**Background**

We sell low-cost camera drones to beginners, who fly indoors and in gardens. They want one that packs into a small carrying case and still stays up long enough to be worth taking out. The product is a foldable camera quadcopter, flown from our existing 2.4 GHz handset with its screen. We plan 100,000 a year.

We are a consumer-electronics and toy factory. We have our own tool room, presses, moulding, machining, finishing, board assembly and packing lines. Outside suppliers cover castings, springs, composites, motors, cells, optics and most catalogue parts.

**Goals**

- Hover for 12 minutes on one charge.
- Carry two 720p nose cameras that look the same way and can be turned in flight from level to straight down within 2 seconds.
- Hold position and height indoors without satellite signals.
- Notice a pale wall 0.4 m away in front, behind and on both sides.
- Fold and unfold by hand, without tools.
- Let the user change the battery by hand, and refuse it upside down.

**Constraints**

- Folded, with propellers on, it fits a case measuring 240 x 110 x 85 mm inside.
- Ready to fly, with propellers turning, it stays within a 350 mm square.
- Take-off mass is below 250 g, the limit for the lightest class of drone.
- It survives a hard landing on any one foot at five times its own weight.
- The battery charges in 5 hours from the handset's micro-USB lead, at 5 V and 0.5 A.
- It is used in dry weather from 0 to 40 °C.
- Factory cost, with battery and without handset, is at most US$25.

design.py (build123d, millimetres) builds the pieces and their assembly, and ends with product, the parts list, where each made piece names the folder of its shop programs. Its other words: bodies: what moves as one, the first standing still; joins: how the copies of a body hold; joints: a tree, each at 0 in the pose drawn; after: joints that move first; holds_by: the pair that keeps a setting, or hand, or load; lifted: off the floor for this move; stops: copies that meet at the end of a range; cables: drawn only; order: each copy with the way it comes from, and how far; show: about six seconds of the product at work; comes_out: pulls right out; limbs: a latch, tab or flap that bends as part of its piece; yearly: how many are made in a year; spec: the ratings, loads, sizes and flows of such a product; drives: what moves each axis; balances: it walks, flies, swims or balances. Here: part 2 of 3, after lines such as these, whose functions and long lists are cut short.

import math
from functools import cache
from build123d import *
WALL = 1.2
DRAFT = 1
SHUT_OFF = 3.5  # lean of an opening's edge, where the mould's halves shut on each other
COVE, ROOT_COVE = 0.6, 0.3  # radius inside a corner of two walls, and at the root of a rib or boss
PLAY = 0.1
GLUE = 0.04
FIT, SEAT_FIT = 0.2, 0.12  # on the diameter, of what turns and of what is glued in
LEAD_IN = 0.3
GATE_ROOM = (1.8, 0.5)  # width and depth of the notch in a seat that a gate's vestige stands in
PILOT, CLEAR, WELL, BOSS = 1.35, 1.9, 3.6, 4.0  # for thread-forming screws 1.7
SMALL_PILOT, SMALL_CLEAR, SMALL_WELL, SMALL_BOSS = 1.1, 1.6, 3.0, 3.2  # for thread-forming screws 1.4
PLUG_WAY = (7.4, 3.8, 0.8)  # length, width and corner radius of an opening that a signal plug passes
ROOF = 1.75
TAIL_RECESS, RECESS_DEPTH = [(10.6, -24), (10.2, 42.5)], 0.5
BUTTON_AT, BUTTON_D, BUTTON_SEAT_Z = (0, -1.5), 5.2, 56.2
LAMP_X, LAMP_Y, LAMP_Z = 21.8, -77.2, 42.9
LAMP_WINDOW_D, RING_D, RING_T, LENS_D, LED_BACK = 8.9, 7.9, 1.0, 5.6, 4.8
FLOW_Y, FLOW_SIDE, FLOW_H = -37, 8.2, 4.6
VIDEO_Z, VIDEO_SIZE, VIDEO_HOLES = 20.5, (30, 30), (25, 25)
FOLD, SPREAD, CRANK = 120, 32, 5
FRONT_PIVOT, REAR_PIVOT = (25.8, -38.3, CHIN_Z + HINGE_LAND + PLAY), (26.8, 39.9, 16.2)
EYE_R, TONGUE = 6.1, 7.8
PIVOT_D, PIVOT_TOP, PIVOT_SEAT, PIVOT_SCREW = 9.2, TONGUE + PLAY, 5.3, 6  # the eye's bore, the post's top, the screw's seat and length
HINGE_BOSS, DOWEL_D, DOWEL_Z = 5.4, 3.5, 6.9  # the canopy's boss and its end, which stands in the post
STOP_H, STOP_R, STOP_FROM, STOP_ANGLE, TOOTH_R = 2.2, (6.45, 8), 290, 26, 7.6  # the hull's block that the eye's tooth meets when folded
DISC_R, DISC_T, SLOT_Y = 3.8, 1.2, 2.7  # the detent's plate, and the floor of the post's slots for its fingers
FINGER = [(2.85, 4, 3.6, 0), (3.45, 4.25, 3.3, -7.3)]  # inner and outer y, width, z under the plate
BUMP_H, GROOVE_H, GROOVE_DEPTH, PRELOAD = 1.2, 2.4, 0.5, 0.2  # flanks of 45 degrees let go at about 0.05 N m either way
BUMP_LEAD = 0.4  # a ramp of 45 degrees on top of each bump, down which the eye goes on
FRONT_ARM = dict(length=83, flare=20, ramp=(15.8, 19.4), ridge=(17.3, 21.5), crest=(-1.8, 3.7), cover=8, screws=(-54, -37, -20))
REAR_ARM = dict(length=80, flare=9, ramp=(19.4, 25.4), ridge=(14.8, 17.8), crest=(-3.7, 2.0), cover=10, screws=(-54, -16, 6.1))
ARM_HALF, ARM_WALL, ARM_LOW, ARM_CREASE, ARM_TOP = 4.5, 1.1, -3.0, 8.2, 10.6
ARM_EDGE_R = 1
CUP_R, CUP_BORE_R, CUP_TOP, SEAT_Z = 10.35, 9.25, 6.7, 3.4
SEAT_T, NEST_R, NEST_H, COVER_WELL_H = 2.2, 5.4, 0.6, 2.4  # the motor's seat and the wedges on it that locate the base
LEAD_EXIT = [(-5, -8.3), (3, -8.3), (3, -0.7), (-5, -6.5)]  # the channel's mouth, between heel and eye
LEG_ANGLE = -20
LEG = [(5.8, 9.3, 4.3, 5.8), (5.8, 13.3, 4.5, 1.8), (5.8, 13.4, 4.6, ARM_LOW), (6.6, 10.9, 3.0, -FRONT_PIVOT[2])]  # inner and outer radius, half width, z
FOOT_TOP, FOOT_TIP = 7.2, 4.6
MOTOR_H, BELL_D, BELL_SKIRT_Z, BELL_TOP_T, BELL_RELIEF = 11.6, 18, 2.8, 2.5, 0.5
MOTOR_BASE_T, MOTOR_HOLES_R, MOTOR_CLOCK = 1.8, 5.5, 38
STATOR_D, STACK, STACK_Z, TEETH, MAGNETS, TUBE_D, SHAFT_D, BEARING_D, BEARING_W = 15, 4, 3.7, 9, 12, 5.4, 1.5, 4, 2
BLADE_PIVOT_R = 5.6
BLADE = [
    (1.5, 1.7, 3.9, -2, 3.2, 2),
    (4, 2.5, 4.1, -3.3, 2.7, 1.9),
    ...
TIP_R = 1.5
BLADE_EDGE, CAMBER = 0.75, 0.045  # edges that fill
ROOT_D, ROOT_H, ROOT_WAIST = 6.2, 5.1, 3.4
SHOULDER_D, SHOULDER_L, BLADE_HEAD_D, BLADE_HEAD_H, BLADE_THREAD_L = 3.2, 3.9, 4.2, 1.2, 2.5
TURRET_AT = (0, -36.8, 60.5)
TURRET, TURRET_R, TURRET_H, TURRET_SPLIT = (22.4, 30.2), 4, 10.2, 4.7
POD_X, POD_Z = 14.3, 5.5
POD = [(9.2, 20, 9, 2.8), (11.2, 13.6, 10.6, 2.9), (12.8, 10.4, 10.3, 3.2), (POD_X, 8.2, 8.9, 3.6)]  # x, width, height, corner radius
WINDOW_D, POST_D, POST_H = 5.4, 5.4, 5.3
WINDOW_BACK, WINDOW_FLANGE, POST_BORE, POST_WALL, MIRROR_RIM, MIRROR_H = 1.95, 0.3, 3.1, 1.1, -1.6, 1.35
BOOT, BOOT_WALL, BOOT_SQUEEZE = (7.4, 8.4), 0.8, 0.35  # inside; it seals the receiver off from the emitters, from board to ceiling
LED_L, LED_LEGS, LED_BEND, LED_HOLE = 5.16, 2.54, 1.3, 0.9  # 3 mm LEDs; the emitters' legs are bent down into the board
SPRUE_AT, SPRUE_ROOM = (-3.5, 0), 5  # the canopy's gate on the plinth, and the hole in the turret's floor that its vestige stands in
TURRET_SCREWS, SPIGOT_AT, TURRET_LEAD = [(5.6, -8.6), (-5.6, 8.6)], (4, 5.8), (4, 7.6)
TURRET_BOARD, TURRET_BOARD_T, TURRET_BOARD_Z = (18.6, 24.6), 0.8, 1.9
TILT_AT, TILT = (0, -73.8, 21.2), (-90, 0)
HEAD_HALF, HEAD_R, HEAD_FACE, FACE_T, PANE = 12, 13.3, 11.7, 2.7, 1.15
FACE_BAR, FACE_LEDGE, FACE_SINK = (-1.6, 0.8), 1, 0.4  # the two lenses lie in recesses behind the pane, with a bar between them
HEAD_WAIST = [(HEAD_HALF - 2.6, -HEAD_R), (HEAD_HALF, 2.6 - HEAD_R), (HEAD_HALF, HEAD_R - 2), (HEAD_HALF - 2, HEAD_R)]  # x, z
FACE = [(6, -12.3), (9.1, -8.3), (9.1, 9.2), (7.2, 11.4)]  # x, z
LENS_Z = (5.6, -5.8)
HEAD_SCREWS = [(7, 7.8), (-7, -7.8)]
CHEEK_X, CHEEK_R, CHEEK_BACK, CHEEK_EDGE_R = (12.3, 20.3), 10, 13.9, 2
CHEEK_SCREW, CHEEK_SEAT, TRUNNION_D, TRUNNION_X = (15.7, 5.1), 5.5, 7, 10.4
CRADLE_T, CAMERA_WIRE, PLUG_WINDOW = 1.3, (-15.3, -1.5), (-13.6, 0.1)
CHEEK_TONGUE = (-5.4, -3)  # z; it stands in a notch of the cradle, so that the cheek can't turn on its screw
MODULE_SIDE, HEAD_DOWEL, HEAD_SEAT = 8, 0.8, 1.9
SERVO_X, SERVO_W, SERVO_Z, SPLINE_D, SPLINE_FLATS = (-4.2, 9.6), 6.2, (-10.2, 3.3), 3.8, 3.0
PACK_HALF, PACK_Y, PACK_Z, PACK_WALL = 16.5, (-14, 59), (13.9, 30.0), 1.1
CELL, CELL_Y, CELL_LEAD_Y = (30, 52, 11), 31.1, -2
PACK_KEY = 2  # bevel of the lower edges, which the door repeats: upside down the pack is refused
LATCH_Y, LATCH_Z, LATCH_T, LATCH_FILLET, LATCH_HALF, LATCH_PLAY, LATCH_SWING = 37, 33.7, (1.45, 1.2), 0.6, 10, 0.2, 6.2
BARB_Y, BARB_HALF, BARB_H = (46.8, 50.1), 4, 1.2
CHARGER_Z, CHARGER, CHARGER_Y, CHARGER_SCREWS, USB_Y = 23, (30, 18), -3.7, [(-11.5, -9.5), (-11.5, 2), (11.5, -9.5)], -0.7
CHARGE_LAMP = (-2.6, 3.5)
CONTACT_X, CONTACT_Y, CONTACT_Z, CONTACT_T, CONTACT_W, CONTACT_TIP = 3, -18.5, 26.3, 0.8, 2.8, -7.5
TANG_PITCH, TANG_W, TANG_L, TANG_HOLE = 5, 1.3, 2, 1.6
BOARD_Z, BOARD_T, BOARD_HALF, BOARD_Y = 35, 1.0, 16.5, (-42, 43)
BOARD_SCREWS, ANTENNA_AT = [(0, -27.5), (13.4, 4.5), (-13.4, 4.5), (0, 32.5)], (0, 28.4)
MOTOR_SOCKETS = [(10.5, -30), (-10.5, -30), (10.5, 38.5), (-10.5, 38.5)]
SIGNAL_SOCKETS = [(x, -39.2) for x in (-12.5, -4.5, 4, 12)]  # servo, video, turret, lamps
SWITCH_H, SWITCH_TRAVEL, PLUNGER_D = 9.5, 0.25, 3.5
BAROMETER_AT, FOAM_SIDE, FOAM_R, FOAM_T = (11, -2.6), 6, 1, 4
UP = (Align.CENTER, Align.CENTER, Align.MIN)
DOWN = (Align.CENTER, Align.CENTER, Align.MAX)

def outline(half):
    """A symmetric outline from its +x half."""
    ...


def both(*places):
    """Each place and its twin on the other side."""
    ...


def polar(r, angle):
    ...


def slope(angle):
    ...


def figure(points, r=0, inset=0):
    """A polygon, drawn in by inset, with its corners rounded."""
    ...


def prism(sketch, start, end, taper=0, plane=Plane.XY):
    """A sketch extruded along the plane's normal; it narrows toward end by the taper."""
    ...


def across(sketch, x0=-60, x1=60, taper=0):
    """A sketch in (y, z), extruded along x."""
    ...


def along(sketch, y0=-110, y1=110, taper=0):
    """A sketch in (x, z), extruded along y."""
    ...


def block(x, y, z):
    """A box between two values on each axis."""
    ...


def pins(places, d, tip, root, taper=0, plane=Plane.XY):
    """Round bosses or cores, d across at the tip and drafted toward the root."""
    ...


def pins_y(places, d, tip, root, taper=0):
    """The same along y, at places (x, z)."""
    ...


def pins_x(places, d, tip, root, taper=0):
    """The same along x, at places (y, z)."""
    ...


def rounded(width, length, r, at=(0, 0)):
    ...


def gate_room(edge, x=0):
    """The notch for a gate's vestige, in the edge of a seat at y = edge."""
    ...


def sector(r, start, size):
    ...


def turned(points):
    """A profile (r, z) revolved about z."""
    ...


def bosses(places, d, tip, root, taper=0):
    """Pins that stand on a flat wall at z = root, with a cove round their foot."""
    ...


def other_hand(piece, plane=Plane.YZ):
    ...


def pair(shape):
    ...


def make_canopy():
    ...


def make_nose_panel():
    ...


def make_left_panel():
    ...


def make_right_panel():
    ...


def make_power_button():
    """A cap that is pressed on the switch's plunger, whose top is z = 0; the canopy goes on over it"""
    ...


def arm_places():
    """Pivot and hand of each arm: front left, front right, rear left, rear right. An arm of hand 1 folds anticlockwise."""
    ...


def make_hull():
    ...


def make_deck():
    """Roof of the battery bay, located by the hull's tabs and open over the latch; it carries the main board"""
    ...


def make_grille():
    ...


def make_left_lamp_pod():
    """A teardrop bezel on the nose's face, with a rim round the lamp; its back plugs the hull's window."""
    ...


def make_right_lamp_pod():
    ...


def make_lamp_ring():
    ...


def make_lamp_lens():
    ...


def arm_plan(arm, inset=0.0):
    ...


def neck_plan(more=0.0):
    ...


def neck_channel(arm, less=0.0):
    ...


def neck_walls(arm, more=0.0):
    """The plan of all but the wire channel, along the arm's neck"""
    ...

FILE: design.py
@cache
def arm_body(length, flare, ramp, ridge, crest, cover, screws):
    """Beam, eye and motor cup as one solid."""
    side = [(-9, 0), (ramp[0], 0), (ramp[1], ARM_LOW), (length + 1, ARM_LOW), (length + 1, CUP_TOP - 1), (length - 9, CUP_TOP - 1),
            (length - 9.9, CUP_TOP + 0.3), (length - 13.4, ARM_TOP + 0.5), (ridge[1] + 0.6, ARM_TOP + 0.5), (ridge[0], TONGUE), (-9, TONGUE)]
    section = [(y - CRANK, z) for y, z in [(crest[1], ARM_TOP), *outline([(ARM_HALF, ARM_CREASE), (20, ARM_CREASE), (20, -5)]), (crest[0], ARM_TOP)]]
    with BuildPart() as body:
        add(prism(arm_plan(dict(length=length, flare=flare)), ARM_LOW, ARM_TOP + 1, 0.8))
        add(along(figure(side), -20, 20), mode=Mode.INTERSECT)
        add(across(figure(section), -20, 100), mode=Mode.INTERSECT)
        add(turned([(0, ARM_LOW), (CUP_R, ARM_LOW), (CUP_R - 0.15, CUP_TOP - 0.3), (CUP_R - 0.45, CUP_TOP),
                    (0, CUP_TOP)]).moved(Location((length, -CRANK))))
        fillet(body.edges().filter_by(lambda e: e.length > length / 2 and e.center().Z > TONGUE), ARM_EDGE_R)
    return body.part


@cache
def arm_room(length, flare, ramp, ridge, crest, cover, screws):
    """The wire channel and the room under the motor, both open below"""
    low, high, end = TONGUE - ARM_WALL, ARM_CREASE + 0.2, length - CUP_BORE_R + 2
    side = [(-9, -6), (end, -6), (end, SEAT_Z), (end - 0.15, CUP_TOP - 1.1), (length - 11, CUP_TOP - 1.1), (length - 14, high), (ridge[1], high), (ridge[0] + 1, low), (-9, low)]
    arm = dict(length=length, flare=flare)

    def channel(plan, taper):
        with BuildPart() as way:
            add(prism(plan, ARM_LOW - 1, ARM_TOP, taper))
            add(along(figure(side), -20, 20), mode=Mode.INTERSECT)
            fillet(way.edges().filter_by(lambda e: e.center().Z > SEAT_Z + 2 and abs((e % 0.5).Y) < 0.7), COVE)
        return way.part

    with BuildPart() as room:
        add(channel(arm_plan(arm, ARM_WALL), 0.8))
        add(prism(figure(LEAD_EXIT), -0.2, low, SHUT_OFF))
        add(prism(neck_plan(), ARM_LOW - 1, ARM_TOP, -0.6), mode=Mode.SUBTRACT)
        add(channel(neck_channel(arm), 0.6))
        add(pins([(0, 0)], 2 * EYE_R + 0.1, -6, ARM_TOP, 0.8), mode=Mode.SUBTRACT)
        with BuildPart() as under:
            add(pins([(length, -CRANK)], 2 * CUP_BORE_R - 1.1, SEAT_Z - SEAT_T, ARM_LOW, DRAFT))
            fillet(under.faces().sort_by(Axis.Z)[-1].edges(), COVE)
        add(pins([(length, -CRANK)], 2 * CUP_BORE_R + PLAY, ARM_LOW + ARM_WALL, ARM_LOW - 1))
    return room.part


def cover_screws(arm):
    return [(arm["length"] + x, -CRANK) for x in arm["screws"]]


def motor_screws(arm):
    return [(arm["length"] + x, y - CRANK) for x, y in (polar(MOTOR_HOLES_R, MOTOR_CLOCK + 120 * k) for k in range(3))]


def vee(depth):
    """Outline of the detent's bump and of its groove: a right angle that points to +y, so far beyond the bore."""
    apex = PIVOT_D / 2 + depth
    return figure([(0, apex), (-1.5, apex - 1.5), (1.5, apex - 1.5)], 0.3)


def base_plan(more=0.0):
    """The motor's three-lobed base."""
    with BuildSketch() as plan:
        Circle(3.6 + more)
        with PolarLocations(MOTOR_HOLES_R / 2, 3):
            SlotCenterToCenter(MOTOR_HOLES_R, 3.2 + 2 * more)
    return plan.sketch


@cache
def arm_shell(length, flare, ramp, ridge, crest, cover, screws):
    arm = dict(length=length, flare=flare, ramp=ramp, ridge=ridge, crest=crest, cover=cover, screws=screws)
    motor, boss_z = [(length, -CRANK)], ARM_LOW + COVER_WELL_H
    with BuildPart() as shell:
        add(arm_body(**arm))
        add(arm_room(**arm), mode=Mode.SUBTRACT)
        with BuildPart(mode=Mode.SUBTRACT) as cup:
            add(pins(motor, 2 * CUP_BORE_R, SEAT_Z, CUP_TOP + 5, DRAFT))
            fillet(cup.faces().sort_by(Axis.Z)[0].edges(), COVE)
        with BuildSketch(Plane(Location((length, -CRANK, SEAT_Z), MOTOR_CLOCK))):
            Circle(NEST_R)
            add(base_plan(SEAT_FIT / 2), mode=Mode.SUBTRACT)
        extrude(amount=NEST_H)
        add(pins(motor, BEARING_D + 0.6, SEAT_Z - SEAT_T, SEAT_Z), mode=Mode.SUBTRACT)
        add(pins(motor_screws(arm), 1.8, SEAT_Z - SEAT_T, SEAT_Z), mode=Mode.SUBTRACT)
        for x, y in cover_screws(arm):
            add(bosses([(x, y)], SMALL_BOSS - 0.2, boss_z, SEAT_Z - SEAT_T if x > length else ARM_CREASE + 0.2, 0.5))
        add(pins(cover_screws(arm), SMALL_PILOT - 0.05, boss_z + 6, boss_z, 0.5), mode=Mode.SUBTRACT)
        bore = PIVOT_D / 2
        add(prism(sector(TOOTH_R, STOP_FROM - FOLD - STOP_ANGLE, STOP_ANGLE), 0, STOP_H))
        add(turned([(0, 0), (bore + LEAD_IN, 0), (bore, LEAD_IN), (bore - 0.07, TONGUE), (0, TONGUE)]), mode=Mode.SUBTRACT)
        grooves = [prism(vee(GROOVE_DEPTH), 0, GROOVE_H).rotate(Axis.Z, turn - fold) for turn in (0, 180) for fold in (0, FOLD)]
        add(grooves, mode=Mode.SUBTRACT)
    return shell.part


LEG_PLACE = Location((FRONT_ARM["length"], -CRANK), LEG_ANGLE)


def leg_body(rows, r=0.7):
    with BuildPart() as leg:
        for inner, outer, half, z in rows:
            with BuildSketch(Plane.XY.offset(z)):
                add(rounded(outer - inner, 2 * half, r, ((inner + outer) / 2, 0)))
        loft(ruled=True)
    return leg.part


def leg_pocket():
    """The leg is a channel, open toward the body"""
    (_, top, wide, z0), (_, tip, narrow, z1) = LEG[2:]
    with BuildPart() as pocket:
        for r0, r1, more in ((2, 2, 0.25), (top - WALL - 0.1, tip - WALL, 0)):
            plane = Plane((r0, 0, z0), x_dir=(0, 1, 0), z_dir=(z0 - z1, 0, r1 - r0))
            with BuildSketch(plane):
                Polygon(*outline([(narrow - WALL + more, z1 - z0 + 1.5 - more), (wide - WALL - 0.1 + more, -1.5 + more)]), align=None)
        loft()
        fillet(pocket.edges().filter_by_position(Axis.X, 3, top), COVE)
    return pocket.part


@cache
def make_front_left_arm():
    with BuildPart() as leg:
        add(leg_body(LEG))
        add(leg_pocket(), mode=Mode.SUBTRACT)
        with BuildPart():  # carries the leg up to the motor's seat
            add(prism(rounded(8, 2 * LEG[2][2], 0.7, (LEG[2][0] + 4, 0)), ARM_LOW, SEAT_Z, -DRAFT))
            add(pins([(0, 0)], 2 * CUP_BORE_R + 0.7, ARM_LOW, SEAT_Z), mode=Mode.INTERSECT)
        add(pins([(0, 0)], 2 * CUP_BORE_R + 0.6, SEAT_Z - 0.5, CUP_TOP + 5), mode=Mode.SUBTRACT)
    with BuildPart() as arm:
        add(arm_shell(**FRONT_ARM))
        add(leg.part.moved(LEG_PLACE))
        add(prism(rounded(2.1, 5, 0.5, (7.9, 0)), SEAT_Z + COVE, ARM_LOW, DRAFT).moved(LEG_PLACE), mode=Mode.SUBTRACT)  # cores out the knee
        add(pins(motor_screws(FRONT_ARM), 1.8, SEAT_Z - SEAT_T, SEAT_Z), mode=Mode.SUBTRACT)
    return arm.part


def make_front_right_arm():
    return other_hand(make_front_left_arm(), Plane.XZ)


def make_rear_right_arm():
    return arm_shell(**REAR_ARM)


def make_rear_left_arm():
    return other_hand(make_rear_right_arm(), Plane.XZ)


def cover_profile(arm, low, high):
    """A band that follows the underside of the arm, between two heights over it."""
    (x0, x1), end = arm["ramp"], arm["length"] + 60
    line = lambda up: [(-60, up), (x0 + 0.4 * up, up), (x1 + 0.4 * up, ARM_LOW + up), (end, ARM_LOW + up)]
    return along(figure([*line(low), *line(high)[::-1]]))


def cover_plate(arm):
    """Closes the channel and the cup from below"""
    with BuildSketch() as plan:
        add(arm_plan(arm, ARM_WALL + 0.2))
        add(figure([(arm["cover"], -20), (120, -20), (120, 20), (arm["cover"], 20)]), mode=Mode.INTERSECT)
        add(neck_walls(arm, 0.2), mode=Mode.SUBTRACT)
        with Locations((arm["length"], -CRANK)):
            Circle(CUP_BORE_R - 0.05)
    with BuildPart() as plate:
        add(prism(plan.sketch, ARM_LOW, 3))
        add(cover_profile(arm, 0, ARM_WALL), mode=Mode.INTERSECT)
        add(pins(cover_screws(arm), SMALL_WELL + 1.9, ARM_LOW + COVER_WELL_H, ARM_LOW + 0.5))
        add(pins(cover_screws(arm), SMALL_WELL, ARM_LOW - 1, ARM_LOW + COVER_WELL_H - 1), mode=Mode.SUBTRACT)
        add(pins(cover_screws(arm), SMALL_CLEAR, ARM_LOW, 1), mode=Mode.SUBTRACT)
    return plate.part


@cache
def make_front_left_cover():
    with BuildPart() as cover:
        add(cover_plate(FRONT_ARM))
        add(block((LEG[2][0] - 0.15, 15), (-LEG[2][2] - 0.15, LEG[2][2] + 0.15), (-6, 0)).moved(LEG_PLACE), mode=Mode.SUBTRACT)
    return cover.part


def make_front_right_cover():
    return other_hand(make_front_left_cover(), Plane.XZ)


def make_rear_cover():
    """With the short foot; the same for both sides, so its middle line is y = 0."""
    at, tip = (REAR_ARM["length"], 0), -REAR_PIVOT[2]
    with BuildPart() as cover:
        add(cover_plate(REAR_ARM).moved(Location((0, CRANK))))
        for wall, top, mode in ((0, ARM_LOW, Mode.ADD), (WALL, ARM_LOW + ARM_WALL, Mode.SUBTRACT)):
            for side, z in ((FOOT_TOP, top), (FOOT_TIP, tip + wall)):
                with BuildSketch(Plane.XY.offset(z)):
                    add(rounded(side - 2 * wall, side - 2 * wall, 1.5 - 0.8 * wall, at))
            loft(mode=mode)
    return cover.part


def make_detent_disc():
    """Its plate lies on the post, at z = 0. Two straight fingers hang in the post's slots and bend inward only, so their bumps hold the arm alike
    both ways, open or folded. Drawn free: the eye presses each bump in by the preload"""
    (inner, outer, width, _), (_, _, _, tip) = FINGER
    with BuildPart() as disc:
        for y0, y1, across_x, z in FINGER:
            with BuildSketch(Plane.XY.offset(z)):
                add(rounded(across_x, y1 - y0, 0, (0, (y0 + y1) / 2)))
        loft()
        add(prism(vee(GROOVE_DEPTH + PRELOAD), tip, tip + BUMP_H))
        with BuildSketch(Plane.XY.offset(tip + BUMP_H)):
            add(vee(GROOVE_DEPTH + PRELOAD))
        extrude(amount=math.hypot(BUMP_LEAD, BUMP_LEAD), dir=(0, -1, 1))
        mirror(about=Plane.XZ)
        with BuildSketch():
            Circle(DISC_R)
            Rectangle(width, 2 * outer)
            Circle((DOWEL_D + FIT) / 2, mode=Mode.SUBTRACT)
        extrude(amount=DISC_T)
    return disc.part


# Blades


def blade_line(row, s, side=0):
    """The point a share s along the chord from the leading edge: on the mean line, or on the upper or lower side."""
    x, y0, z0, y1, z1, thick = row
    swell = 2.6 * math.sqrt(s) * (1 - s) if side else 0
    arch = 4 * CAMBER * (y0 - y1) * s * (1 - s) * (0.5 if x < 20 else 1)  # flatter toward the root
    return y0 + (y1 - y0) * s, z0 + (z1 - z0) * s + arch + side * (BLADE_EDGE + (thick - BLADE_EDGE) * swell) / 2


@cache
def make_blade_b():
    """Turns anticlockwise, seen from above. z = 0 is the bell's top."""
    shares, r = (0, 0.15, 0.4, 0.7, 1), ROOT_D / 2
    with BuildPart() as blade:
        for row in BLADE:
            upper, lower = ([blade_line(row, s, side) for s in shares] for side in (1, -1))
            with BuildSketch(Plane.YZ.offset(row[0])):
                with BuildLine():
                    Line(lower[0], upper[0])
                    add(Edge.make_spline([Vector(p) for p in upper], parameters=shares))
                    Line(upper[-1], lower[-1])
                    add(Edge.make_spline([Vector(p) for p in lower], parameters=shares))
                make_face()
        loft()
        fillet(blade.faces().sort_by(Axis.X)[-1].edges().filter_by(lambda e: e.length < 1), TIP_R)
        add(turned([(0, PLAY), (r - 0.06, PLAY), (r, ROOT_WAIST), (r - 0.03, ROOT_H - 0.2), (r - 0.23, ROOT_H), (0, ROOT_H)]))
        add(pins([(0, 0)], SHOULDER_D + FIT, SHOULDER_L, -1), mode=Mode.SUBTRACT)
        add(pins([(0, 0)], BLADE_HEAD_D + 0.3, SHOULDER_L - PLAY, ROOT_H + 1), mode=Mode.SUBTRACT)
    return blade.part


def make_blade_a():
    """Turns clockwise."""
    return other_hand(make_blade_b(), Plane.XZ)


def cross(span, width):
    """Outline of a cross recess."""
    a, b = span / 2, width / 2
    return outline([(b, -a), (b, -b), (a, -b), (a, b), (b, b), (b, a)])


BLADE_SCREW = [(0, -BLADE_THREAD_L), (0.8, -BLADE_THREAD_L), (1, 0.2 - BLADE_THREAD_L), (1, 0), (SHOULDER_D / 2, 0),
               (SHOULDER_D / 2, SHOULDER_L), (BLADE_HEAD_D / 2, SHOULDER_L), (BLADE_HEAD_D / 2, SHOULDER_L + BLADE_HEAD_H - 0.3),
               (BLADE_HEAD_D / 2 - 0.3, SHOULDER_L + BLADE_HEAD_H), (0, SHOULDER_L + BLADE_HEAD_H)]
BLADE_RECESS = (2.4, 0.6, 1.0)  # span, width, depth


def make_blade_screw():
    """M2; its shoulder seats on the bell at z = 0."""
    top = SHOULDER_L + BLADE_HEAD_H
    with BuildPart() as screw:
        add(turned(BLADE_SCREW))
        add(prism(figure(cross(*BLADE_RECESS[:2])), top - BLADE_RECESS[2], top), mode=Mode.SUBTRACT)
    return screw.part


# The bought outrunner


def make_motor_base():
    with BuildPart() as base:
        add(prism(base_plan(), 0, MOTOR_BASE_T))
        Cylinder(TUBE_D / 2, STACK_Z + STACK + 0.5, align=UP)
        Cylinder(BEARING_D / 2 - 0.3, 20, mode=Mode.SUBTRACT)
        add(pins([(0, 0)], BEARING_D, 0, 1 + BEARING_W), mode=Mode.SUBTRACT)
        add(pins([(0, 0)], BEARING_D, STACK_Z + STACK + 0.5 - BEARING_W, 10), mode=Mode.SUBTRACT)
        with PolarLocations(MOTOR_HOLES_R, 3):
            Cylinder(0.8, 10, mode=Mode.SUBTRACT)
    return base.part


def make_motor_stack():
    with BuildPart() as stack:
        with BuildSketch(Plane.XY.offset(STACK_Z)):
            Circle(STATOR_D / 2)
            Circle(STATOR_D / 2 - 0.7, mode=Mode.SUBTRACT)
            with PolarLocations(STATOR_D / 2, TEETH, 180 / TEETH):
                Rectangle(3, 1.1, mode=Mode.SUBTRACT)
            with PolarLocations(5, TEETH):
                Rectangle(4.2, 1.2)
            Circle(3.6)
            Circle(TUBE_D / 2, mode=Mode.SUBTRACT)
        extrude(amount=STACK)
    return stack.part


def make_motor_windings():
    """Nine coils and the ring of their links."""
    middle = (0, STACK_Z + STACK / 2)
    with BuildPart() as coil:
        for x, width, height in ((3.7, 2.4, STACK + 1.4), (6.5, 3.9, STACK + 2.4)):
            with BuildSketch(Plane.YZ.offset(x)):
                add(rounded(width, height, width / 2 - 0.4, middle))
        loft()
        add(block((3, 8), (-0.6, 0.6), (STACK_Z, STACK_Z + STACK)), mode=Mode.SUBTRACT)
    with BuildPart() as windings:
        with PolarLocations(0, TEETH):
            add(coil.part)
        add(turned([(3.3, STACK_Z - 0.5), (4, STACK_Z - 0.5), (4, STACK_Z - 0.1), (3.3, STACK_Z - 0.1)]))
    return windings.part

def make_motor_bell():
    r, roof, hub = BELL_D / 2, MOTOR_H - BELL_TOP_T, STACK_Z + STACK + 0.5
    with BuildPart() as bell:
        add(turned([(r - 0.55, BELL_SKIRT_Z), (r, BELL_SKIRT_Z), (r, MOTOR_H - 0.4), (r - 0.4, MOTOR_H), (SHAFT_D / 2, MOTOR_H), (SHAFT_D / 2, hub),
                    (1.1, hub), (1.6, roof), (r - 0.55, roof)]))
        with BuildSketch(Plane.XY.offset(roof)):
            for angle in (57, 123, 237, 303):
                with Locations(Location((0, 0), angle)):
                    add(figure([(2.8, -1.25), (7.2, -2.2), (7.2, 2.2), (2.8, 1.25)], 1.5))
        extrude(amount=BELL_TOP_T, mode=Mode.SUBTRACT)
        add(pins(both((BLADE_PIVOT_R, 0)), 2, roof, MOTOR_H), mode=Mode.SUBTRACT)
        add(pins(both((BLADE_PIVOT_R, 0)), 2.1, MOTOR_H - BELL_RELIEF, MOTOR_H), mode=Mode.SUBTRACT)
    return bell.part


def make_motor_magnets():
    """Twelve arcs, bonded into a ring."""
    with BuildPart() as magnets:
        with BuildSketch(Plane.XY.offset(STACK_Z - 0.4)):
            Circle(BELL_D / 2 - 0.55)
            Circle(STATOR_D / 2 + 0.2, mode=Mode.SUBTRACT)
            with PolarLocations(STATOR_D / 2, MAGNETS):
                Rectangle(1.4, 0.8, mode=Mode.SUBTRACT)
        extrude(amount=STACK + 0.8)
    return magnets.part


def make_motor_shaft():
    """With its pressed collar under the lower bearing."""
    r = SHAFT_D / 2
    return turned([(0, 0.1), (r, 0.1), (r, 0.3), (1.2, 0.3), (1.2, 1), (r, 1), (r, MOTOR_H - 0.2), (r - 0.2, MOTOR_H), (0, MOTOR_H)])


def make_motor_bearing():
    r, bore, w = BEARING_D / 2, SHAFT_D / 2 + 0.01, BEARING_W
    return turned([(bore, 0), (1.1, 0), (1.1, 0.15), (1.65, 0.15), (1.65, 0), (r, 0), (r, w), (1.65, w), (1.65, w - 0.15), (1.1, w - 0.15),
                   (1.1, w), (bore, w)])


# Turret


@cache
def turret_body(wall=0.0):
    """Widest at the split, with a pod blended into each side; with a wall, the room inside."""
    plan = rounded(TURRET[0] - 2 * wall, TURRET[1] - 2 * wall, TURRET_R - wall)
    with BuildPart() as pod:
        for x, width, height, r in POD:
            with BuildSketch(Plane.YZ.offset(x - wall)):
                add(rounded(width - 1.3 * wall, height - 1.9 * wall, r - 0.7 * wall, (0, POD_Z - wall / 6)))
        loft()
    with BuildPart() as body:
        add([prism(plan, TURRET_SPLIT, TURRET_H - wall * ROOF / WALL, 1.5), prism(plan, TURRET_SPLIT, wall, 1.5)])
        chamfer(body.faces().sort_by(Axis.Z)[-1].edges(), 1.3 - wall / 2)
        chamfer(body.faces().sort_by(Axis.Z)[0].edges(), 0.5 - wall / 4)
        add(pair(pod.part))
    return body.part


def window_places():
    """Each side window's place, its z pointing outward."""
    return [Location((0, 0, TURRET_SPLIT), turn) * Location((reach, 0, 0), (0, 90, 0))
            for turn, reach in ((0, POD_X), (90, TURRET[1] / 2), (180, POD_X), (270, TURRET[1] / 2))]


def window_holes():
    """Each window's seat, and the room for its flange behind it."""
    with BuildPart() as holes:
        with Locations(*window_places()):
            Cylinder((WINDOW_D + SEAT_FIT) / 2, 3.2)
            with Locations((0, 0, -WALL - PLAY)):
                Cylinder(WINDOW_D / 2 + WINDOW_FLANGE + PLAY, WINDOW_BACK - WALL, align=DOWN)
    return holes.part


@cache
def turret_shell():
    with BuildPart() as shell:
        add(turret_body())
        add(turret_body(WALL), mode=Mode.SUBTRACT)
        add(window_holes(), mode=Mode.SUBTRACT)
    return shell.part


def spigot_plan(more=0.0):
    """The way of the turret's plug; with more, the spigot round it, which locates and clocks the turret"""
    length, width, r = PLUG_WAY
    return rounded(width + 2 * more, length + 2 * more, r + more, SPIGOT_AT)


def make_turret_base():
    with BuildPart() as base:
        add(turret_shell())
        split(bisect_by=Plane.XY.offset(TURRET_SPLIT), keep=Keep.BOTTOM)
        add(pins(TURRET_SCREWS, BOSS, TURRET_BOARD_Z, 0.5))
        add(prism(spigot_plan(1), 0.5, -2))
        chamfer(base.faces().sort_by(Axis.Z)[0].edges(), LEAD_IN)
        add(prism(spigot_plan(), -2, WALL), mode=Mode.SUBTRACT)
        add(pins(TURRET_SCREWS, CLEAR, -1, 3), mode=Mode.SUBTRACT)
        add(pins([SPRUE_AT], SPRUE_ROOM, -1, 3), mode=Mode.SUBTRACT)
    return base.part


def make_turret_cap():
    foot = TURRET_BOARD_Z + TURRET_BOARD_T
    with BuildPart() as cap:
        add(turret_shell())
        split(bisect_by=Plane.XY.offset(TURRET_SPLIT), keep=Keep.TOP)
        add(prism(rounded(12, 25, 1.8), TURRET_H + 0.01, TURRET_H - RECESS_DEPTH, 40), mode=Mode.SUBTRACT)
        add(pins(TURRET_SCREWS, BOSS - 0.3, foot, TURRET_H - 1, DRAFT))
        add(pins(TURRET_SCREWS, PILOT - 0.05, TURRET_H - ROOF, foot, 0.5), mode=Mode.SUBTRACT)
        add(pins([(0, 0)], POST_D + SEAT_FIT, TURRET_H - 3, TURRET_H + 1), mode=Mode.SUBTRACT)
    return cap.part


def make_turret_window():
    r, rim, back = WINDOW_D / 2, WINDOW_D / 2 + WINDOW_FLANGE, -WINDOW_BACK
    return turned([(0, 0), (r - 0.15, 0), (r, -0.15), (r, back + 0.6), (rim, back + 0.6), (rim, back), (r - 0.9, back), (r - 0.9, -1.1), (0, -1.1)])


POST_TOP = ROOF - RECESS_DEPTH + POST_H


def make_turret_post():
    """The dome over the receiver; z = 0 is the cap's ceiling."""
    with BuildPart() as post:
        add(pins([(0, 0)], POST_D - 0.15, POST_TOP, 0, 0.6))
        fillet(post.faces().sort_by(Axis.Z)[-1].edges(), 2.4)
        add(pins([(0, 0)], BOOT[0] - FIT, -1, 0))
        with BuildPart(mode=Mode.SUBTRACT) as room:
            add(pins([(0, 0)], POST_BORE, POST_TOP - POST_WALL, -1, DRAFT))
            fillet(room.faces().sort_by(Axis.Z)[-1].edges(), 1.3)
    return post.part


def make_turret_mirror():
    """A plated cone of 45 degrees in the dome's top, z = 0: it turns level echoes from all sides down on the receiver's lens"""
    r, rim = (POST_BORE - PLAY) / 2, MIRROR_RIM
    with BuildPart() as cone:
        add(turned([(0, 0), (r, 0), (r, rim), (r - MIRROR_H, rim - MIRROR_H), (0, rim - MIRROR_H)]))
        fillet(cone.faces().sort_by(Axis.Z)[-1].edges(), 1.25)
        split(bisect_by=Plane.XY.offset(-GATE_ROOM[1]), keep=Keep.BOTTOM)  # a flat for the gate
    return cone.part


def make_receiver_boot():
    """Black and soft, squeezed between the board, z = 0, and the cap's ceiling, round the receiver and the dome's flange"""
    height = TURRET_H - ROOF - TURRET_BOARD_Z - TURRET_BOARD_T + BOOT_SQUEEZE
    with BuildPart() as boot:
        add(prism(rounded(*(size + 2 * BOOT_WALL + 0.1 for size in BOOT), 1.2 + BOOT_WALL), 0, height, 0.5))
        add(prism(rounded(*BOOT, 1.2), height, 0, -0.5), mode=Mode.SUBTRACT)
    return boot.part


def emitter_places():
    """Each emitter's flange, on its window's axis; its nose ends just behind the window."""
    return [place * Location((0, 0, -WINDOW_BACK - PLAY - LED_L)) for place in window_places()]


def emitter_holes():
    """Cathode and anode of each emitter, on the board."""
    return [[tuple(round(v, 2) for v in (place * Location((0, side * LED_LEGS / 2, -LED_BEND))).position)[:2] for side in (1, -1)]
            for place in emitter_places()]


# Camera


@cache
def head_front(wall=0.0):
    waist = outline(HEAD_WAIST)
    with BuildPart() as body:
        for y, points, inset in ((0, waist, 0), (HEAD_FACE - 4.6 - wall / 3, waist, 0.2), (HEAD_FACE - wall * FACE_T / WALL, outline(FACE), -wall / 2)):
            with BuildSketch(Plane.XZ.offset(y)):
                add(figure(points, 2.4 - wall / 2, wall + inset))
        loft(ruled=True)
        if wall == WALL:
            fillet(body.faces().sort_by(Axis.Y)[0].edges(), COVE)
    return body.part


@cache
def head_back(wall=0.0):
    half, r = HEAD_HALF - wall, HEAD_R - wall
    waist = outline(HEAD_WAIST)
    with BuildPart() as body:
        add(along(figure(waist, 2.4 - wall / 2, wall), 0, HEAD_R, DRAFT))
        with BuildPart(mode=Mode.INTERSECT):
            add(pins_x([(0, 0)], 2 * r + 0.4, -half - 1, half + 1))
        if wall == WALL:
            fillet(body.edges().filter_by(lambda e: e.bounding_box().min.Y > 1), COVE)
    return body.part


def trunnion_holes():
    return pair(pins_x([(0, 0)], TRUNNION_D + FIT, HEAD_HALF - 2, HEAD_HALF + 1))


def servo_cradle(y):
    """Two ribs of one head shell, notched for the servo's case"""
    with BuildPart() as ribs:
        for x in (SERVO_X[0] + 2, SERVO_X[1] - 6.5):
            add(along(figure([(x - 0.65, -13), (x + 0.65, -13), (x + 0.65, SERVO_Z[1] + 1.5), (x - 0.65, SERVO_Z[1] + 1.5)]), y, 0, 0.5))
        add(block((-12, 12), (-SERVO_W / 2, SERVO_W / 2 + GLUE), (SERVO_Z[0] - PLAY, SERVO_Z[1] + PLAY)), mode=Mode.SUBTRACT)
    return ribs.part


def window_outline(inset=0.0):
    return figure(outline(FACE), 2, 0.9 + inset)


def make_camera_front():
    inside = FACE_T - HEAD_FACE
    with BuildPart() as fittings:
        add(pins_y(HEAD_SCREWS, SMALL_BOSS, 0, -HEAD_FACE, 0.5))
        for z in LENS_Z:
            add([along(rounded(MODULE_SIDE - 1, 1, 0, (0, z + side * (MODULE_SIDE / 2 + GLUE + 0.5))), inside - 0.5, inside + 1.5) for side in (1, -1)])
        add(head_front(WALL / 2), mode=Mode.INTERSECT)
        add(pins_y(HEAD_SCREWS, SMALL_BOSS, 0, HEAD_DOWEL - LEAD_IN))  # the bosses' ends stand in the back shell's
        add(pins_y(HEAD_SCREWS, SMALL_BOSS - 2 * LEAD_IN, HEAD_DOWEL, HEAD_DOWEL - LEAD_IN, 45))
    with BuildPart() as shell:
        add(head_front())
        add(head_front(WALL), mode=Mode.SUBTRACT)
        add(fittings.part)
        seat = window_outline() + gate_room(window_outline().bounding_box().min.Y)  # notched for the pane's gate
        add(along(seat, -HEAD_FACE - 1, PANE + GLUE - HEAD_FACE), mode=Mode.SUBTRACT)
        with BuildSketch(Plane.XZ.offset(HEAD_FACE)):
            add(figure(outline(FACE), 1.2, 0.9 + FACE_LEDGE))
            add(rounded(2 * HEAD_HALF, FACE_BAR[1] - FACE_BAR[0], 0, (0, sum(FACE_BAR) / 2)), mode=Mode.SUBTRACT)
        extrude(amount=-PANE - GLUE - FACE_SINK, mode=Mode.SUBTRACT)
        add(pins_y([(0, z) for z in LENS_Z], 5.1, inside + 1, -HEAD_FACE), mode=Mode.SUBTRACT)
        add(pins_y(HEAD_SCREWS, SMALL_PILOT, -4, HEAD_DOWEL), mode=Mode.SUBTRACT)
        add(trunnion_holes(), mode=Mode.SUBTRACT)
    return shell.part


def make_camera_back():
    with BuildPart() as inside:
        add(pins_y(HEAD_SCREWS, SMALL_WELL + 2.1, 0, HEAD_R, 0.5))
        add(servo_cradle(HEAD_R))
        add(head_back(WALL / 2), mode=Mode.INTERSECT)
    with BuildPart() as shell:
        add(head_back())
        add(head_back(WALL), mode=Mode.SUBTRACT)
        add(inside.part)
        fillet(shell.edges(Select.NEW), ROOT_COVE)
        add(pins_y(HEAD_SCREWS, SMALL_WELL, HEAD_SEAT, HEAD_R, 0.5), mode=Mode.SUBTRACT)
        add(pins_y(HEAD_SCREWS, SMALL_CLEAR, 0, HEAD_SEAT), mode=Mode.SUBTRACT)
        add(pins_y(HEAD_SCREWS, SMALL_BOSS + PLAY, 0, HEAD_DOWEL), mode=Mode.SUBTRACT)
        add(trunnion_holes(), mode=Mode.SUBTRACT)
    return shell.part


def make_camera_window():
    return along(window_outline(PLAY), -HEAD_FACE, PANE - HEAD_FACE)


def cheek_outline(inset=0.0):
    r = CHEEK_R
    with BuildSketch() as side:
        with BuildLine():
            CenterArc((0, 0), r, 86, 196)
            Polyline(polar(r, 282), (10, -8.4), (CHEEK_BACK, -5), (CHEEK_BACK, r - 1), polar(r, 86))
        make_face()
        if inset:
            offset(amount=-inset, kind=Kind.INTERSECTION)
        fillet(side.vertices().filter_by_position(Axis.X, 5, 20), 2.6 - inset / 2)
    return side.sketch


@cache
def cheek_body(wall=0.0):
    inner, outer = CHEEK_X
    with BuildPart() as body:
        for x, inset in ((inner, 0), (outer - wall, 0.15)):
            with BuildSketch(Plane.YZ.offset(x)):
                add(cheek_outline(wall + inset))
        loft(ruled=True)
        fillet(body.faces().sort_by(Axis.X)[-1].edges(), CHEEK_EDGE_R - wall)
    return body.part


def cheek_well():
    """The screw's well, cored from the front."""
    with BuildPart() as well:
        add(pins_y([CHEEK_SCREW], WELL - 0.1, CHEEK_SEAT, -CHEEK_R - 2, 0.5))
        add(pins_y([CHEEK_SCREW], CLEAR, CHEEK_SEAT, CHEEK_SEAT + WALL))
    return well.part


def cheek_fork():
    """The room behind the screw's seat, for the hull's boss"""
    (x, z), inner, r = CHEEK_SCREW, CHEEK_X[0] - 1, BOSS / 2 + PLAY
    mouth = r + (x - inner) * slope(SHUT_OFF)
    with BuildPart() as fork:
        with BuildSketch(Plane.XZ.offset(-CHEEK_SEAT - WALL)):
            with Locations((x, z)):
                Circle(r)
            Polygon((x, z - r), (x, z + r), (inner, z + mouth), (inner, z - mouth), align=None)
        extrude(amount=-10)
    return fork.part


def lead_notch():
    """The leads' way out of the right cheek, drawn on the left"""
    z, mouth, floor = CAMERA_WIRE[1], TRUNNION_X - 1, 18
    lean = (floor - mouth) * slope(SHUT_OFF)
    return along(figure([(mouth, z - 0.4 - lean), (floor, z - 0.4), (floor, z + 2.2), (mouth, z + 2.2 + lean)]), 1, CHEEK_BACK + 2)


@cache
def cheek():
    """The left cheek with a plain trunnion."""
    z, inner = CHEEK_SCREW[1], CHEEK_X[0]
    with BuildPart() as tube:
        add(across(figure([(-CHEEK_R - 1, z - 3.5), (CHEEK_BACK + 1, z - 3.5), (CHEEK_BACK + 1, CHEEK_R + 1), (-CHEEK_R - 1, CHEEK_R + 1)]),
                   CHEEK_X[1], inner + 0.6, DRAFT))
        add(cheek_body(WALL / 2), mode=Mode.INTERSECT)
    with BuildPart() as shell:
        add(cheek_body())
        end = CHEEK_BACK + CRADLE_T - PLAY
        add(prism(figure([(inner, CHEEK_BACK - 2.5), (inner + WALL, CHEEK_BACK - 2.5), (inner + WALL, end - LEAD_IN), (inner + WALL - LEAD_IN, end),
                          (inner, end)]), *CHEEK_TONGUE))
        add(cheek_body(WALL), mode=Mode.SUBTRACT)
        add(tube.part)
        add(pins_x([(0, 0)], TRUNNION_D - 0.05, TRUNNION_X + 0.3, CHEEK_X[1] - 1, 0.5))
        add(pins_x([(0, 0)], TRUNNION_D - 0.65, TRUNNION_X, TRUNNION_X + 0.3, 45))
        add(cheek_well(), mode=Mode.SUBTRACT)
        add(cheek_fork(), mode=Mode.SUBTRACT)
    return shell.part


def spline_outline(less=0.0):
    with BuildSketch() as spline:
        Circle(SPLINE_D / 2 - less)
        Rectangle(SPLINE_FLATS - 2 * less, SPLINE_D, mode=Mode.INTERSECT)
    return spline.sketch


def make_left_cheek():
    with BuildPart() as part:
        add(cheek())
        add(across(spline_outline(0.03), TRUNNION_X, TRUNNION_X + 2.9), mode=Mode.SUBTRACT)  # tight on the servo's flats
        add(pins_x([(0, 0)], 2.8, CHEEK_X[1] - WALL, TRUNNION_X + 2.9, 0.5), mode=Mode.SUBTRACT)
    return part.part


def make_right_cheek():
    with BuildPart() as part:
        add(cheek())
        add(pins_x([(0, 0)], TRUNNION_D - 2.6, CHEEK_X[1] - WALL, TRUNNION_X - 1, 0.5), mode=Mode.SUBTRACT)  # the leads' way
        add(lead_notch(), mode=Mode.SUBTRACT)
        mirror(about=Plane.YZ, mode=Mode.REPLACE)
    return part.part


def make_camera_cradle():
    """The plate between the cheeks and the hull."""
    with BuildPart() as plate:
        with BuildSketch(Plane.XZ.offset(-CHEEK_BACK)):
            add(rounded(2 * CHEEK_X[1] - 0.6, 16.6, 2, (0, 2.4)))
            with Locations(*both(CHEEK_SCREW)):
                Circle(BOSS / 2 + 0.08, mode=Mode.SUBTRACT)
            with Locations(*both((CHEEK_X[0] + WALL / 2, CHEEK_TONGUE[1] + PLAY))):
                Rectangle(WALL + PLAY, 5, align=(Align.CENTER, Align.MAX), mode=Mode.SUBTRACT)
            add(rounded(*PLUG_WAY, PLUG_WINDOW), mode=Mode.SUBTRACT)
        extrude(amount=-CRADLE_T)
    return plate.part


def make_camera_module():
    """Bought: a lens barrel and its holder on a small board; it looks along z."""
    with BuildPart() as module:
        add(prism(rounded(MODULE_SIDE, MODULE_SIDE, 0), -3.4, 0))
        add(prism(rounded(9.2, 9.2, 0), -4.2, -3.4))
        add(turned([(0, 0), (2.5, 0), (2.5, 1.3), (2.1, 1.3), (1.4, 0.8), (1, 0.8), (0.7, 1.1), (0, 1.2)]))
    return module.part


def make_servo_case():
    with BuildPart() as case:
        add(across(rounded(SERVO_W, SERVO_Z[1] - SERVO_Z[0], 0.6, (0, sum(SERVO_Z) / 2)), SERVO_X[0], SERVO_X[1] - 2))
        add(pins_x([(0, 0)], SERVO_W, SERVO_X[1] - 2, SERVO_X[1]))
        add(pins_x([(0, -4)], 3.6, SERVO_X[1] - 2, SERVO_X[1]))
        add(pins_x([(0, 0)], 2.9, SERVO_X[1] - 3, SERVO_X[1]), mode=Mode.SUBTRACT)
    return case.part


def make_servo_output():
    with BuildPart() as output:
        add(pins_x([(0, 0)], 2.8, SERVO_X[1] - 2.9, SERVO_X[1] + 0.1))
        add(across(spline_outline(), SERVO_X[1] + 0.1, TRUNNION_X + 2.8))
    return output.part


def make_flow_camera():
    with BuildPart() as camera:
        add(prism(rounded(FLOW_SIDE, FLOW_SIDE, 0.4), 0, FLOW_H))
        add(turned([(0, -0.4), (1, -0.3), (1.4, -0.7), (2.1, -0.7), (2.1, 0), (0, 0)]))
    return camera.part


def make_video_module():
    with BuildPart() as module:
        with BuildSketch():
            RectangleRounded(*VIDEO_SIZE, 2)
            with GridLocations(*VIDEO_HOLES, 2, 2):
                Circle(SMALL_CLEAR / 2, mode=Mode.SUBTRACT)
        extrude(amount=1)
        add(block((-8, 8), (-5, 9), (1, 3.2)))  # shield can
        add(block((-7, 3), (-13.5, -9.5), (1, 3)))  # camera socket
        add(block((10, 14), (-5, 3), (1, 3)))  # flow camera socket
    return module.part


# Battery


def pack_plan(inset=0.0):
    return rounded(2 * (PACK_HALF - inset), PACK_Y[1] - PACK_Y[0] - 2 * inset, 2 - inset, (0, sum(PACK_Y) / 2))


def pack_body(wall=0.0):
    """The case as one solid, its lower long edges bevelled for the key; with a wall, the room inside it."""
    rim, floor = PACK_Z[1] - WALL, PACK_Z[0] + wall
    x = PACK_HALF - PLAY - PACK_KEY - 0.4 * wall
    with BuildPart() as body:
        add(prism(pack_plan(wall), rim, floor, 0.5))
        add(along(figure(outline([(x - 1, floor - 1), (x + 20, floor + 20)]))), mode=Mode.INTERSECT)
        if wall:
            fillet(body.edges().filter_by_position(Axis.Z, floor - PLAY, floor + PACK_KEY), COVE)
    return body.part


def case_notches():
    """For the contact blades and the micro-USB B plug."""
    rim, top = PACK_Z[1] - WALL, CHARGER_Z + BOARD_T
    with BuildPart() as notches:
        add(pair(prism(rounded(2, 2.4, 0, (CONTACT_X, PACK_Y[0] + 0.5)), top + 0.4, rim, -SHUT_OFF)))
        add(prism(rounded(2.4, 8.4, 0, (PACK_HALF - 0.5, USB_Y)), top - 0.2, rim, -SHUT_OFF))
    return notches.part


def make_battery_case():
    floor = PACK_Z[0] + PACK_WALL
    with BuildPart() as case:
        add(pack_body())
        add(across(figure([(PACK_Y[0] - 1, PACK_Z[0] + 1.7), (PACK_Y[0] - 1, PACK_Z[0]), (PACK_Y[0] + 0.7, PACK_Z[0])])), mode=Mode.SUBTRACT)  # lead-in
        add(pack_body(PACK_WALL), mode=Mode.SUBTRACT)
        add(bosses(CHARGER_SCREWS, SMALL_BOSS, CHARGER_Z, floor, 0.5))
        add(pins(CHARGER_SCREWS, SMALL_PILOT, CHARGER_Z - 6, CHARGER_Z), mode=Mode.SUBTRACT)
        add(case_notches(), mode=Mode.SUBTRACT)
    return case.part


def latch_gap():
    """The room between the lid and its latch, which a slide cores from behind."""
    top, end, (root, tip) = PACK_Z[1], PACK_Y[1], LATCH_T
    with BuildSketch() as side:
        Polygon((LATCH_Y, top + 0.25), (end, top), (end + 30, top - 0.35), (end + 30, LATCH_Z - tip + 0.35), (end, LATCH_Z - tip),
                (LATCH_Y, LATCH_Z - root), align=None)
        fillet(side.vertices().group_by(Axis.X)[0], LATCH_FILLET)
    return across(side.sketch, -LATCH_HALF, LATCH_HALF)


def make_battery_lid():
    """Closed all over the cell. The latch stands above it: a tongue whose barb catches behind the canopy's tail wall, with a ribbed pad for the thumb."""
    rim, top, end = PACK_Z[1] - WALL, PACK_Z[1], PACK_Y[1]
    root, (ramp, catch) = LATCH_Y - LATCH_T[0], BARB_Y
    with BuildPart() as lid:
        add(prism(pack_plan(), rim, top))
        chamfer(lid.faces().sort_by(Axis.Z)[-1].edges(), 0.4)
        add(pair(block((PACK_HALF - PACK_WALL - 1, PACK_HALF - PACK_WALL - 0.08), (8, end - 4), (rim - 1, rim))))
        add(block((-10, 10), (PACK_Y[0] + PACK_WALL + 0.08, PACK_Y[0] + 2), (rim - 0.3, rim)))
        with BuildPart():
            add(prism(rounded(2 * LATCH_HALF, end - root, 0, (0, (root + end) / 2)), top - 0.5, LATCH_Z, DRAFT))
            add(across(figure([(root - 1, LATCH_Z - 1.8), (root + 0.8, LATCH_Z), (root - 1, LATCH_Z)])), mode=Mode.SUBTRACT)
        add(latch_gap(), mode=Mode.SUBTRACT)
        add(across(figure([(ramp, LATCH_Z), (catch, LATCH_Z), (catch, LATCH_Z + BARB_H), (catch - 0.6, LATCH_Z + BARB_H)]), -BARB_HALF, BARB_HALF))
        add(pins([CHARGE_LAMP], 1.5, rim, top), mode=Mode.SUBTRACT)
        for y in (54.6, 56.2, 57.8):
            add(across(figure([(y - 0.5, LATCH_Z), (y + 0.5, LATCH_Z), (y + 0.3, LATCH_Z + 0.7), (y - 0.3, LATCH_Z + 0.7)]), 0.5 - LATCH_HALF, LATCH_HALF - 0.5))
    return lid.part


def make_cell():
    with BuildPart() as cell:
        add(along(rounded(CELL[0], CELL[2], 2.5, (0, CELL[2] / 2)), 3 - CELL[1] / 2, CELL[1] / 2))
        add(block((-13, 13), (-CELL[1] / 2, 3 - CELL[1] / 2), (0.5, 7)))  # protection board and thermistor under tape
    return cell.part


def contact_outline():
    """From the corner where the blade turns up toward the board: its tip, its neck and the head with two tangs."""
    half, tip, head = CONTACT_W / 2, CONTACT_TIP - CONTACT_Y, BOARD_Z - CONTACT_Z
    outer, inner = (TANG_PITCH + TANG_W) / 2, (TANG_PITCH - TANG_W) / 2
    tangs = outline([(half, head - 3), (outer, head - 2), (outer, head + TANG_L), (inner, head + TANG_L), (inner, head)])
    return [(-half, -half), (tip - 0.8, -half), (tip, -0.6), (tip, 0.6), (tip - 0.8, half), (half, half), *tangs]


TANGS = both(*[(CONTACT_X, CONTACT_Y + side * TANG_PITCH / 2) for side in (1, -1)])


def make_contact_blade():
    """Flat brass, a 2.8 x 0.8 tab. Its two tangs, soldered in the main board, aim it and take the socket's pull as a couple."""
    return prism(figure(contact_outline()), 0, CONTACT_T)


BLADE_SOCKET_Y = PACK_Y[0] + PACK_WALL + 4.3


def make_blade_socket():
    half, z = CONTACT_T / 2, CONTACT_Z - CHARGER_Z - BOARD_T
    slot = figure([(CONTACT_X + x, y) for x, y in outline([(half + 0.7, -3.7), (half, -2.5), (half, 2)])])
    with BuildPart() as socket:
        add(prism(rounded(11, 7.4, 0.4), 0, 4.5))
        add(pair(prism(slot, z - 1.7, z + 1.7)), mode=Mode.SUBTRACT)
    return socket.part


# Boards, bare, with their plugs


def board(plan, thickness, *holes):
    with BuildPart() as laminate:
        add(prism(plan, 0, thickness))
        for places, d in holes:
            add(pins(places, d, 0, thickness), mode=Mode.SUBTRACT)
    return laminate.part


BOARD_R = 2


def make_main_board():
    plan = rounded(2 * BOARD_HALF, BOARD_Y[1] - BOARD_Y[0], BOARD_R, (0, sum(BOARD_Y) / 2))
    return board(plan, BOARD_T, (BOARD_SCREWS, SMALL_CLEAR), (TANGS, TANG_HOLE))


def make_barometer_foam():
    """Black open-cell foam that keeps light and draught off the barometer. Drawn free: the sensor presses into its underside"""
    return prism(rounded(FOAM_SIDE, FOAM_SIDE, FOAM_R), 0, FOAM_T)


def make_turret_board():
    return board(rounded(*TURRET_BOARD, BOARD_R), TURRET_BOARD_T, (TURRET_SCREWS, CLEAR), *((holes, LED_HOLE) for holes in emitter_holes()))


def make_charger_board():
    return board(rounded(*CHARGER, BOARD_R, (0, CHARGER_Y)), BOARD_T, (CHARGER_SCREWS, SMALL_CLEAR))


MOTOR_PLUG = (7.6, 6, 1.8, 1.7)  # low power plug like Hirose's DF65, three ways: the header's width, depth, height and pitch
SIGNAL_PLUG = (3, 3.2, 4.2, 1.25, 5.7)  # like Molex's PicoBlade: the width over that of the pins, the same, and the height when mated


def motor_plug_body(more=0.0):
    """Pressed into its header from above; the leads leave toward -y, and one bevelled corner keys it."""
    width, depth, height, _ = MOTOR_PLUG
    x, y = width / 2 - 0.7 + more, depth / 2 - 0.8
    return prism(figure([(-x, -y), (x, -y), (x, y - 0.8), (x - 0.8, y), (-x, y)]), 0.3, height)


def make_motor_socket():
    width, depth, height, pitch = MOTOR_PLUG
    with BuildPart() as housing:
        Box(width, depth, height, align=UP)
        add(motor_plug_body(), mode=Mode.SUBTRACT)
        add(block((-1.5 * pitch, 1.5 * pitch), (-depth, 0), (0.3, height)), mode=Mode.SUBTRACT)
    return housing.part


def make_motor_plug():
    return motor_plug_body(0.02)


def make_signal_socket(ways):
    ends, depth, height, pitch, _ = SIGNAL_PLUG
    width = ends + (ways - 1) * pitch
    with BuildPart() as housing:
        Box(width, depth, height, align=UP)
        add(block((0.55 - width / 2, width / 2 - 0.55), (0.55 - depth / 2, depth / 2 - 0.55), (1.2, height)), mode=Mode.SUBTRACT)
        add(block((-pitch / 2, pitch / 2), (-depth, 0), (1.2, height)), mode=Mode.SUBTRACT)  # keyway
    return housing.part


def make_signal_plug(ways):
    ends, depth, height, pitch, mated = SIGNAL_PLUG
    width = ends + (ways - 1) * pitch
    with BuildPart() as housing:
        add(block((0.53 - width / 2, width / 2 - 0.53), (0.53 - depth / 2, depth / 2 - 0.53), (1.2, height)))
        add(block((-pitch / 2, pitch / 2), (-depth / 2, 0), (1.5, height)))  # key
        add(block((-width / 2, width / 2), (-depth / 2, depth / 2 - 0.55), (height, mated)))
    return housing.part


def make_switch_body():
    with BuildPart() as body:
        Box(6, 6, 3.5, align=UP)
        add(pins([(0, 0)], PLUNGER_D + FIT, 2.7 - SWITCH_TRAVEL, 4), mode=Mode.SUBTRACT)
        with GridLocations(7.5, 4.5, 2, 2):
            Box(1.5, 0.7, 0.3, align=UP)
    return body.part


def make_switch_plunger():
    return pins([(0, 0)], PLUNGER_D, 2.7, SWITCH_H)


def led_body():
    with BuildPart() as led:
        Cylinder(1.5, LED_L, align=UP)
        fillet(led.faces().sort_by(Axis.Z)[-1].edges(), 1.35)
        Cylinder(1.9, 1, align=UP)
    return led.part


def make_led():
    with BuildPart() as led:
        add(led_body())
        with GridLocations(2.5, 1, 2, 1):
            Box(0.5, 0.5, 4, align=DOWN)
    return led.part


def make_emitter():
    """Its legs are bent toward +x, which is down in the turret."""
    drop = TURRET_SPLIT - TURRET_BOARD_Z + 0.4
    leg = figure([(-0.25, 0), (-0.25, -LED_BEND - 0.25), (drop, -LED_BEND - 0.25), (drop, 0.25 - LED_BEND), (0.25, 0.25 - LED_BEND), (0.25, 0)])
    with BuildPart() as emitter:
        add(led_body())
        add([along(leg, y - 0.25, y + 0.25) for y in (LED_LEGS / 2, -LED_LEGS / 2)])
    return emitter.part


def pan_screw(d, length, head, height, tip):
    """A cross-recessed pan-head screw; z = 0 is the face that bears."""
    point = 0.8 * d if tip < d / 2 else 0.2
    with BuildPart() as screw:
        add(turned([(0, -length), (tip / 2, -length), (d / 2, point - length), (d / 2, 0), (head / 2, 0), (head / 2, 0.55 * height),
                    (0.34 * head, height), (0, height)]))
        add(prism(figure(cross(0.55 * head, 0.14 * head)), 0.3 * height, height), mode=Mode.SUBTRACT)
    return screw.part


# Places

ARMS = ["front left", "front right", "rear left", "rear right"]
ARM_SIZES = [FRONT_ARM, FRONT_ARM, REAR_ARM, REAR_ARM]
ROTOR_ANGLES = [36.5, -35.5, -42, 43]
SPIN = [-1, 1, 1, -1]  # diagonal rotors turn the same way, or the craft could not yaw; so the rear blades change hands
HANDS = [hand for _, _, hand in arm_places()]
ARM_AT = [Location(place, heading) for place, heading, _ in arm_places()]
UNDER, FORWARD, BACKWARD = Rot(180, 0, 0), Rot(90, 0, 0), Rot(-90, 0, 0)  # ways that a screw's head or a lamp looks


def on_arm(k, x, y, z):
    return ARM_AT[k] * Pos(x, HANDS[k] * y, z)


def xyz(place):
    return [round(v, 3) for v in place.position]


MOTOR_AT = [on_arm(k, ARM_SIZES[k]["length"], -CRANK, SEAT_Z) * Rot(0, 0, HANDS[k] * MOTOR_CLOCK) for k in range(4)]
ROTOR_AT = [Location(motor.position, angle) for motor, angle in zip(MOTOR_AT, ROTOR_ANGLES)]
BLADE_AT = [rotor * Rot(0, 0, turn) * Pos(BLADE_PIVOT_R, 0, MOTOR_H) for rotor in ROTOR_AT for turn in (0, 180)]
CAMERA, TOWER = Pos(TILT_AT), Pos(TURRET_AT)
LAMP_AT = [Pos(x, LAMP_Y, LAMP_Z) * FORWARD for x in (LAMP_X, -LAMP_X)]
BOARD_TOP = BOARD_Z + BOARD_T
MOTOR_SOCKET_AT = [Location((x, y, BOARD_TOP), 0 if y < 0 else 180) for x, y in MOTOR_SOCKETS]
SIGNAL_SOCKET_AT = [Pos(x, y, BOARD_TOP) for x, y in SIGNAL_SOCKETS]

if __name__ == "__main__":
    short_screw, pivot_screw, long_screw = (pan_screw(1.7, length, 3.2, 1.41, 0.3) for length in (6, PIVOT_SCREW, 9))
    small_screw, motor_screw, blade_screw = pan_screw(1.4, 5, 2.7, 1.16, 0.3), pan_screw(1.6, SEAT_T + MOTOR_BASE_T, 4, 1.1, 1.2), make_blade_screw()
    base, stack, windings, bearing = make_motor_base(), make_motor_stack(), make_motor_windings(), make_motor_bearing()
    bell, magnets, shaft = make_motor_bell(), make_motor_magnets(), make_motor_shaft()
    blade_a, blade_b, rear_cover, disc = make_blade_a(), make_blade_b(), make_rear_cover(), make_detent_disc()
    ring, lens, led = make_lamp_ring(), make_lamp_lens(), make_led()

    window, emitter, contact, camera = make_turret_window(), make_emitter(), make_contact_blade(), make_camera_module()
    motor_socket, motor_plug = make_motor_socket(), make_motor_plug()
    assembly = Compound(children=[
        Pos() * make_hull(),  # Hull-1
        Pos() * make_canopy(),  # Canopy-1
        Pos() * make_deck(),  # Deck-1
        Pos() * make_nose_panel(),  # Nose panel-1
        Pos() * make_left_panel(),  # Left panel-1
        Pos() * make_right_panel(),  # Right panel-1
        Pos() * make_grille(),  # Grille-1
        Pos() * make_left_lamp_pod(),  # Left lamp pod-1
        Pos() * make_right_lamp_pod(),  # Right lamp pod-1
        *[place * ring for place in LAMP_AT],  # Lamp ring
        *[place * lens for place in LAMP_AT],  # Lamp lens
        *[place * Pos(0, 0, -LED_BACK - 1) * led for place in LAMP_AT],  # Lamp LED
        Pos(*BUTTON_AT, BOARD_TOP + SWITCH_H) * make_power_button(),  # Power button-1
        ARM_AT[0] * make_front_left_arm(),  # Front left arm-1
        ARM_AT[1] * make_front_right_arm(),  # Front right arm-1
        ARM_AT[2] * make_rear_left_arm(),  # Rear left arm-1
        ARM_AT[3] * make_rear_right_arm(),  # Rear right arm-1
        ARM_AT[0] * make_front_left_cover(),  # Front left cover-1
        ARM_AT[1] * make_front_right_cover(),  # Front right cover-1
        *[on_arm(k, 0, -CRANK, 0) * rear_cover for k in (2, 3)],  # Rear cover
        *[on_arm(k, 0, 0, PIVOT_TOP) * disc for k in range(4)],  # Detent disc
        *[place * base for place in MOTOR_AT],  # Motor base
        *[place * stack for place in MOTOR_AT],  # Motor stack
        *[place * windings for place in MOTOR_AT],  # Motor windings
        *[place * Pos(0, 0, z) * bearing for place in MOTOR_AT for z in (1, STACK_Z + STACK + 0.5 - BEARING_W)],  # Motor bearing
        *[place * bell for place in ROTOR_AT],  # Motor bell
        *[place * magnets for place in ROTOR_AT],  # Motor magnets
        *[place * shaft for place in ROTOR_AT],  # Motor shaft
        *[BLADE_AT[k] * blade_a for k in (0, 1, 6, 7)],  # Blade A
        *[BLADE_AT[k] * blade_b for k in (2, 3, 4, 5)],  # Blade B
        *[place * blade_screw for place in BLADE_AT],  # Blade screw
        TOWER * make_turret_base(),  # Turret base-1
        TOWER * make_turret_cap(),  # Turret cap-1
        *[TOWER * place * window for place in window_places()],  # Turret window
        TOWER * Pos(0, 0, TURRET_H - ROOF) * make_turret_post(),  # Turret post-1
        TOWER * Pos(0, 0, TURRET_H - ROOF + POST_TOP - POST_WALL - GLUE) * make_turret_mirror(),  # Turret mirror-1
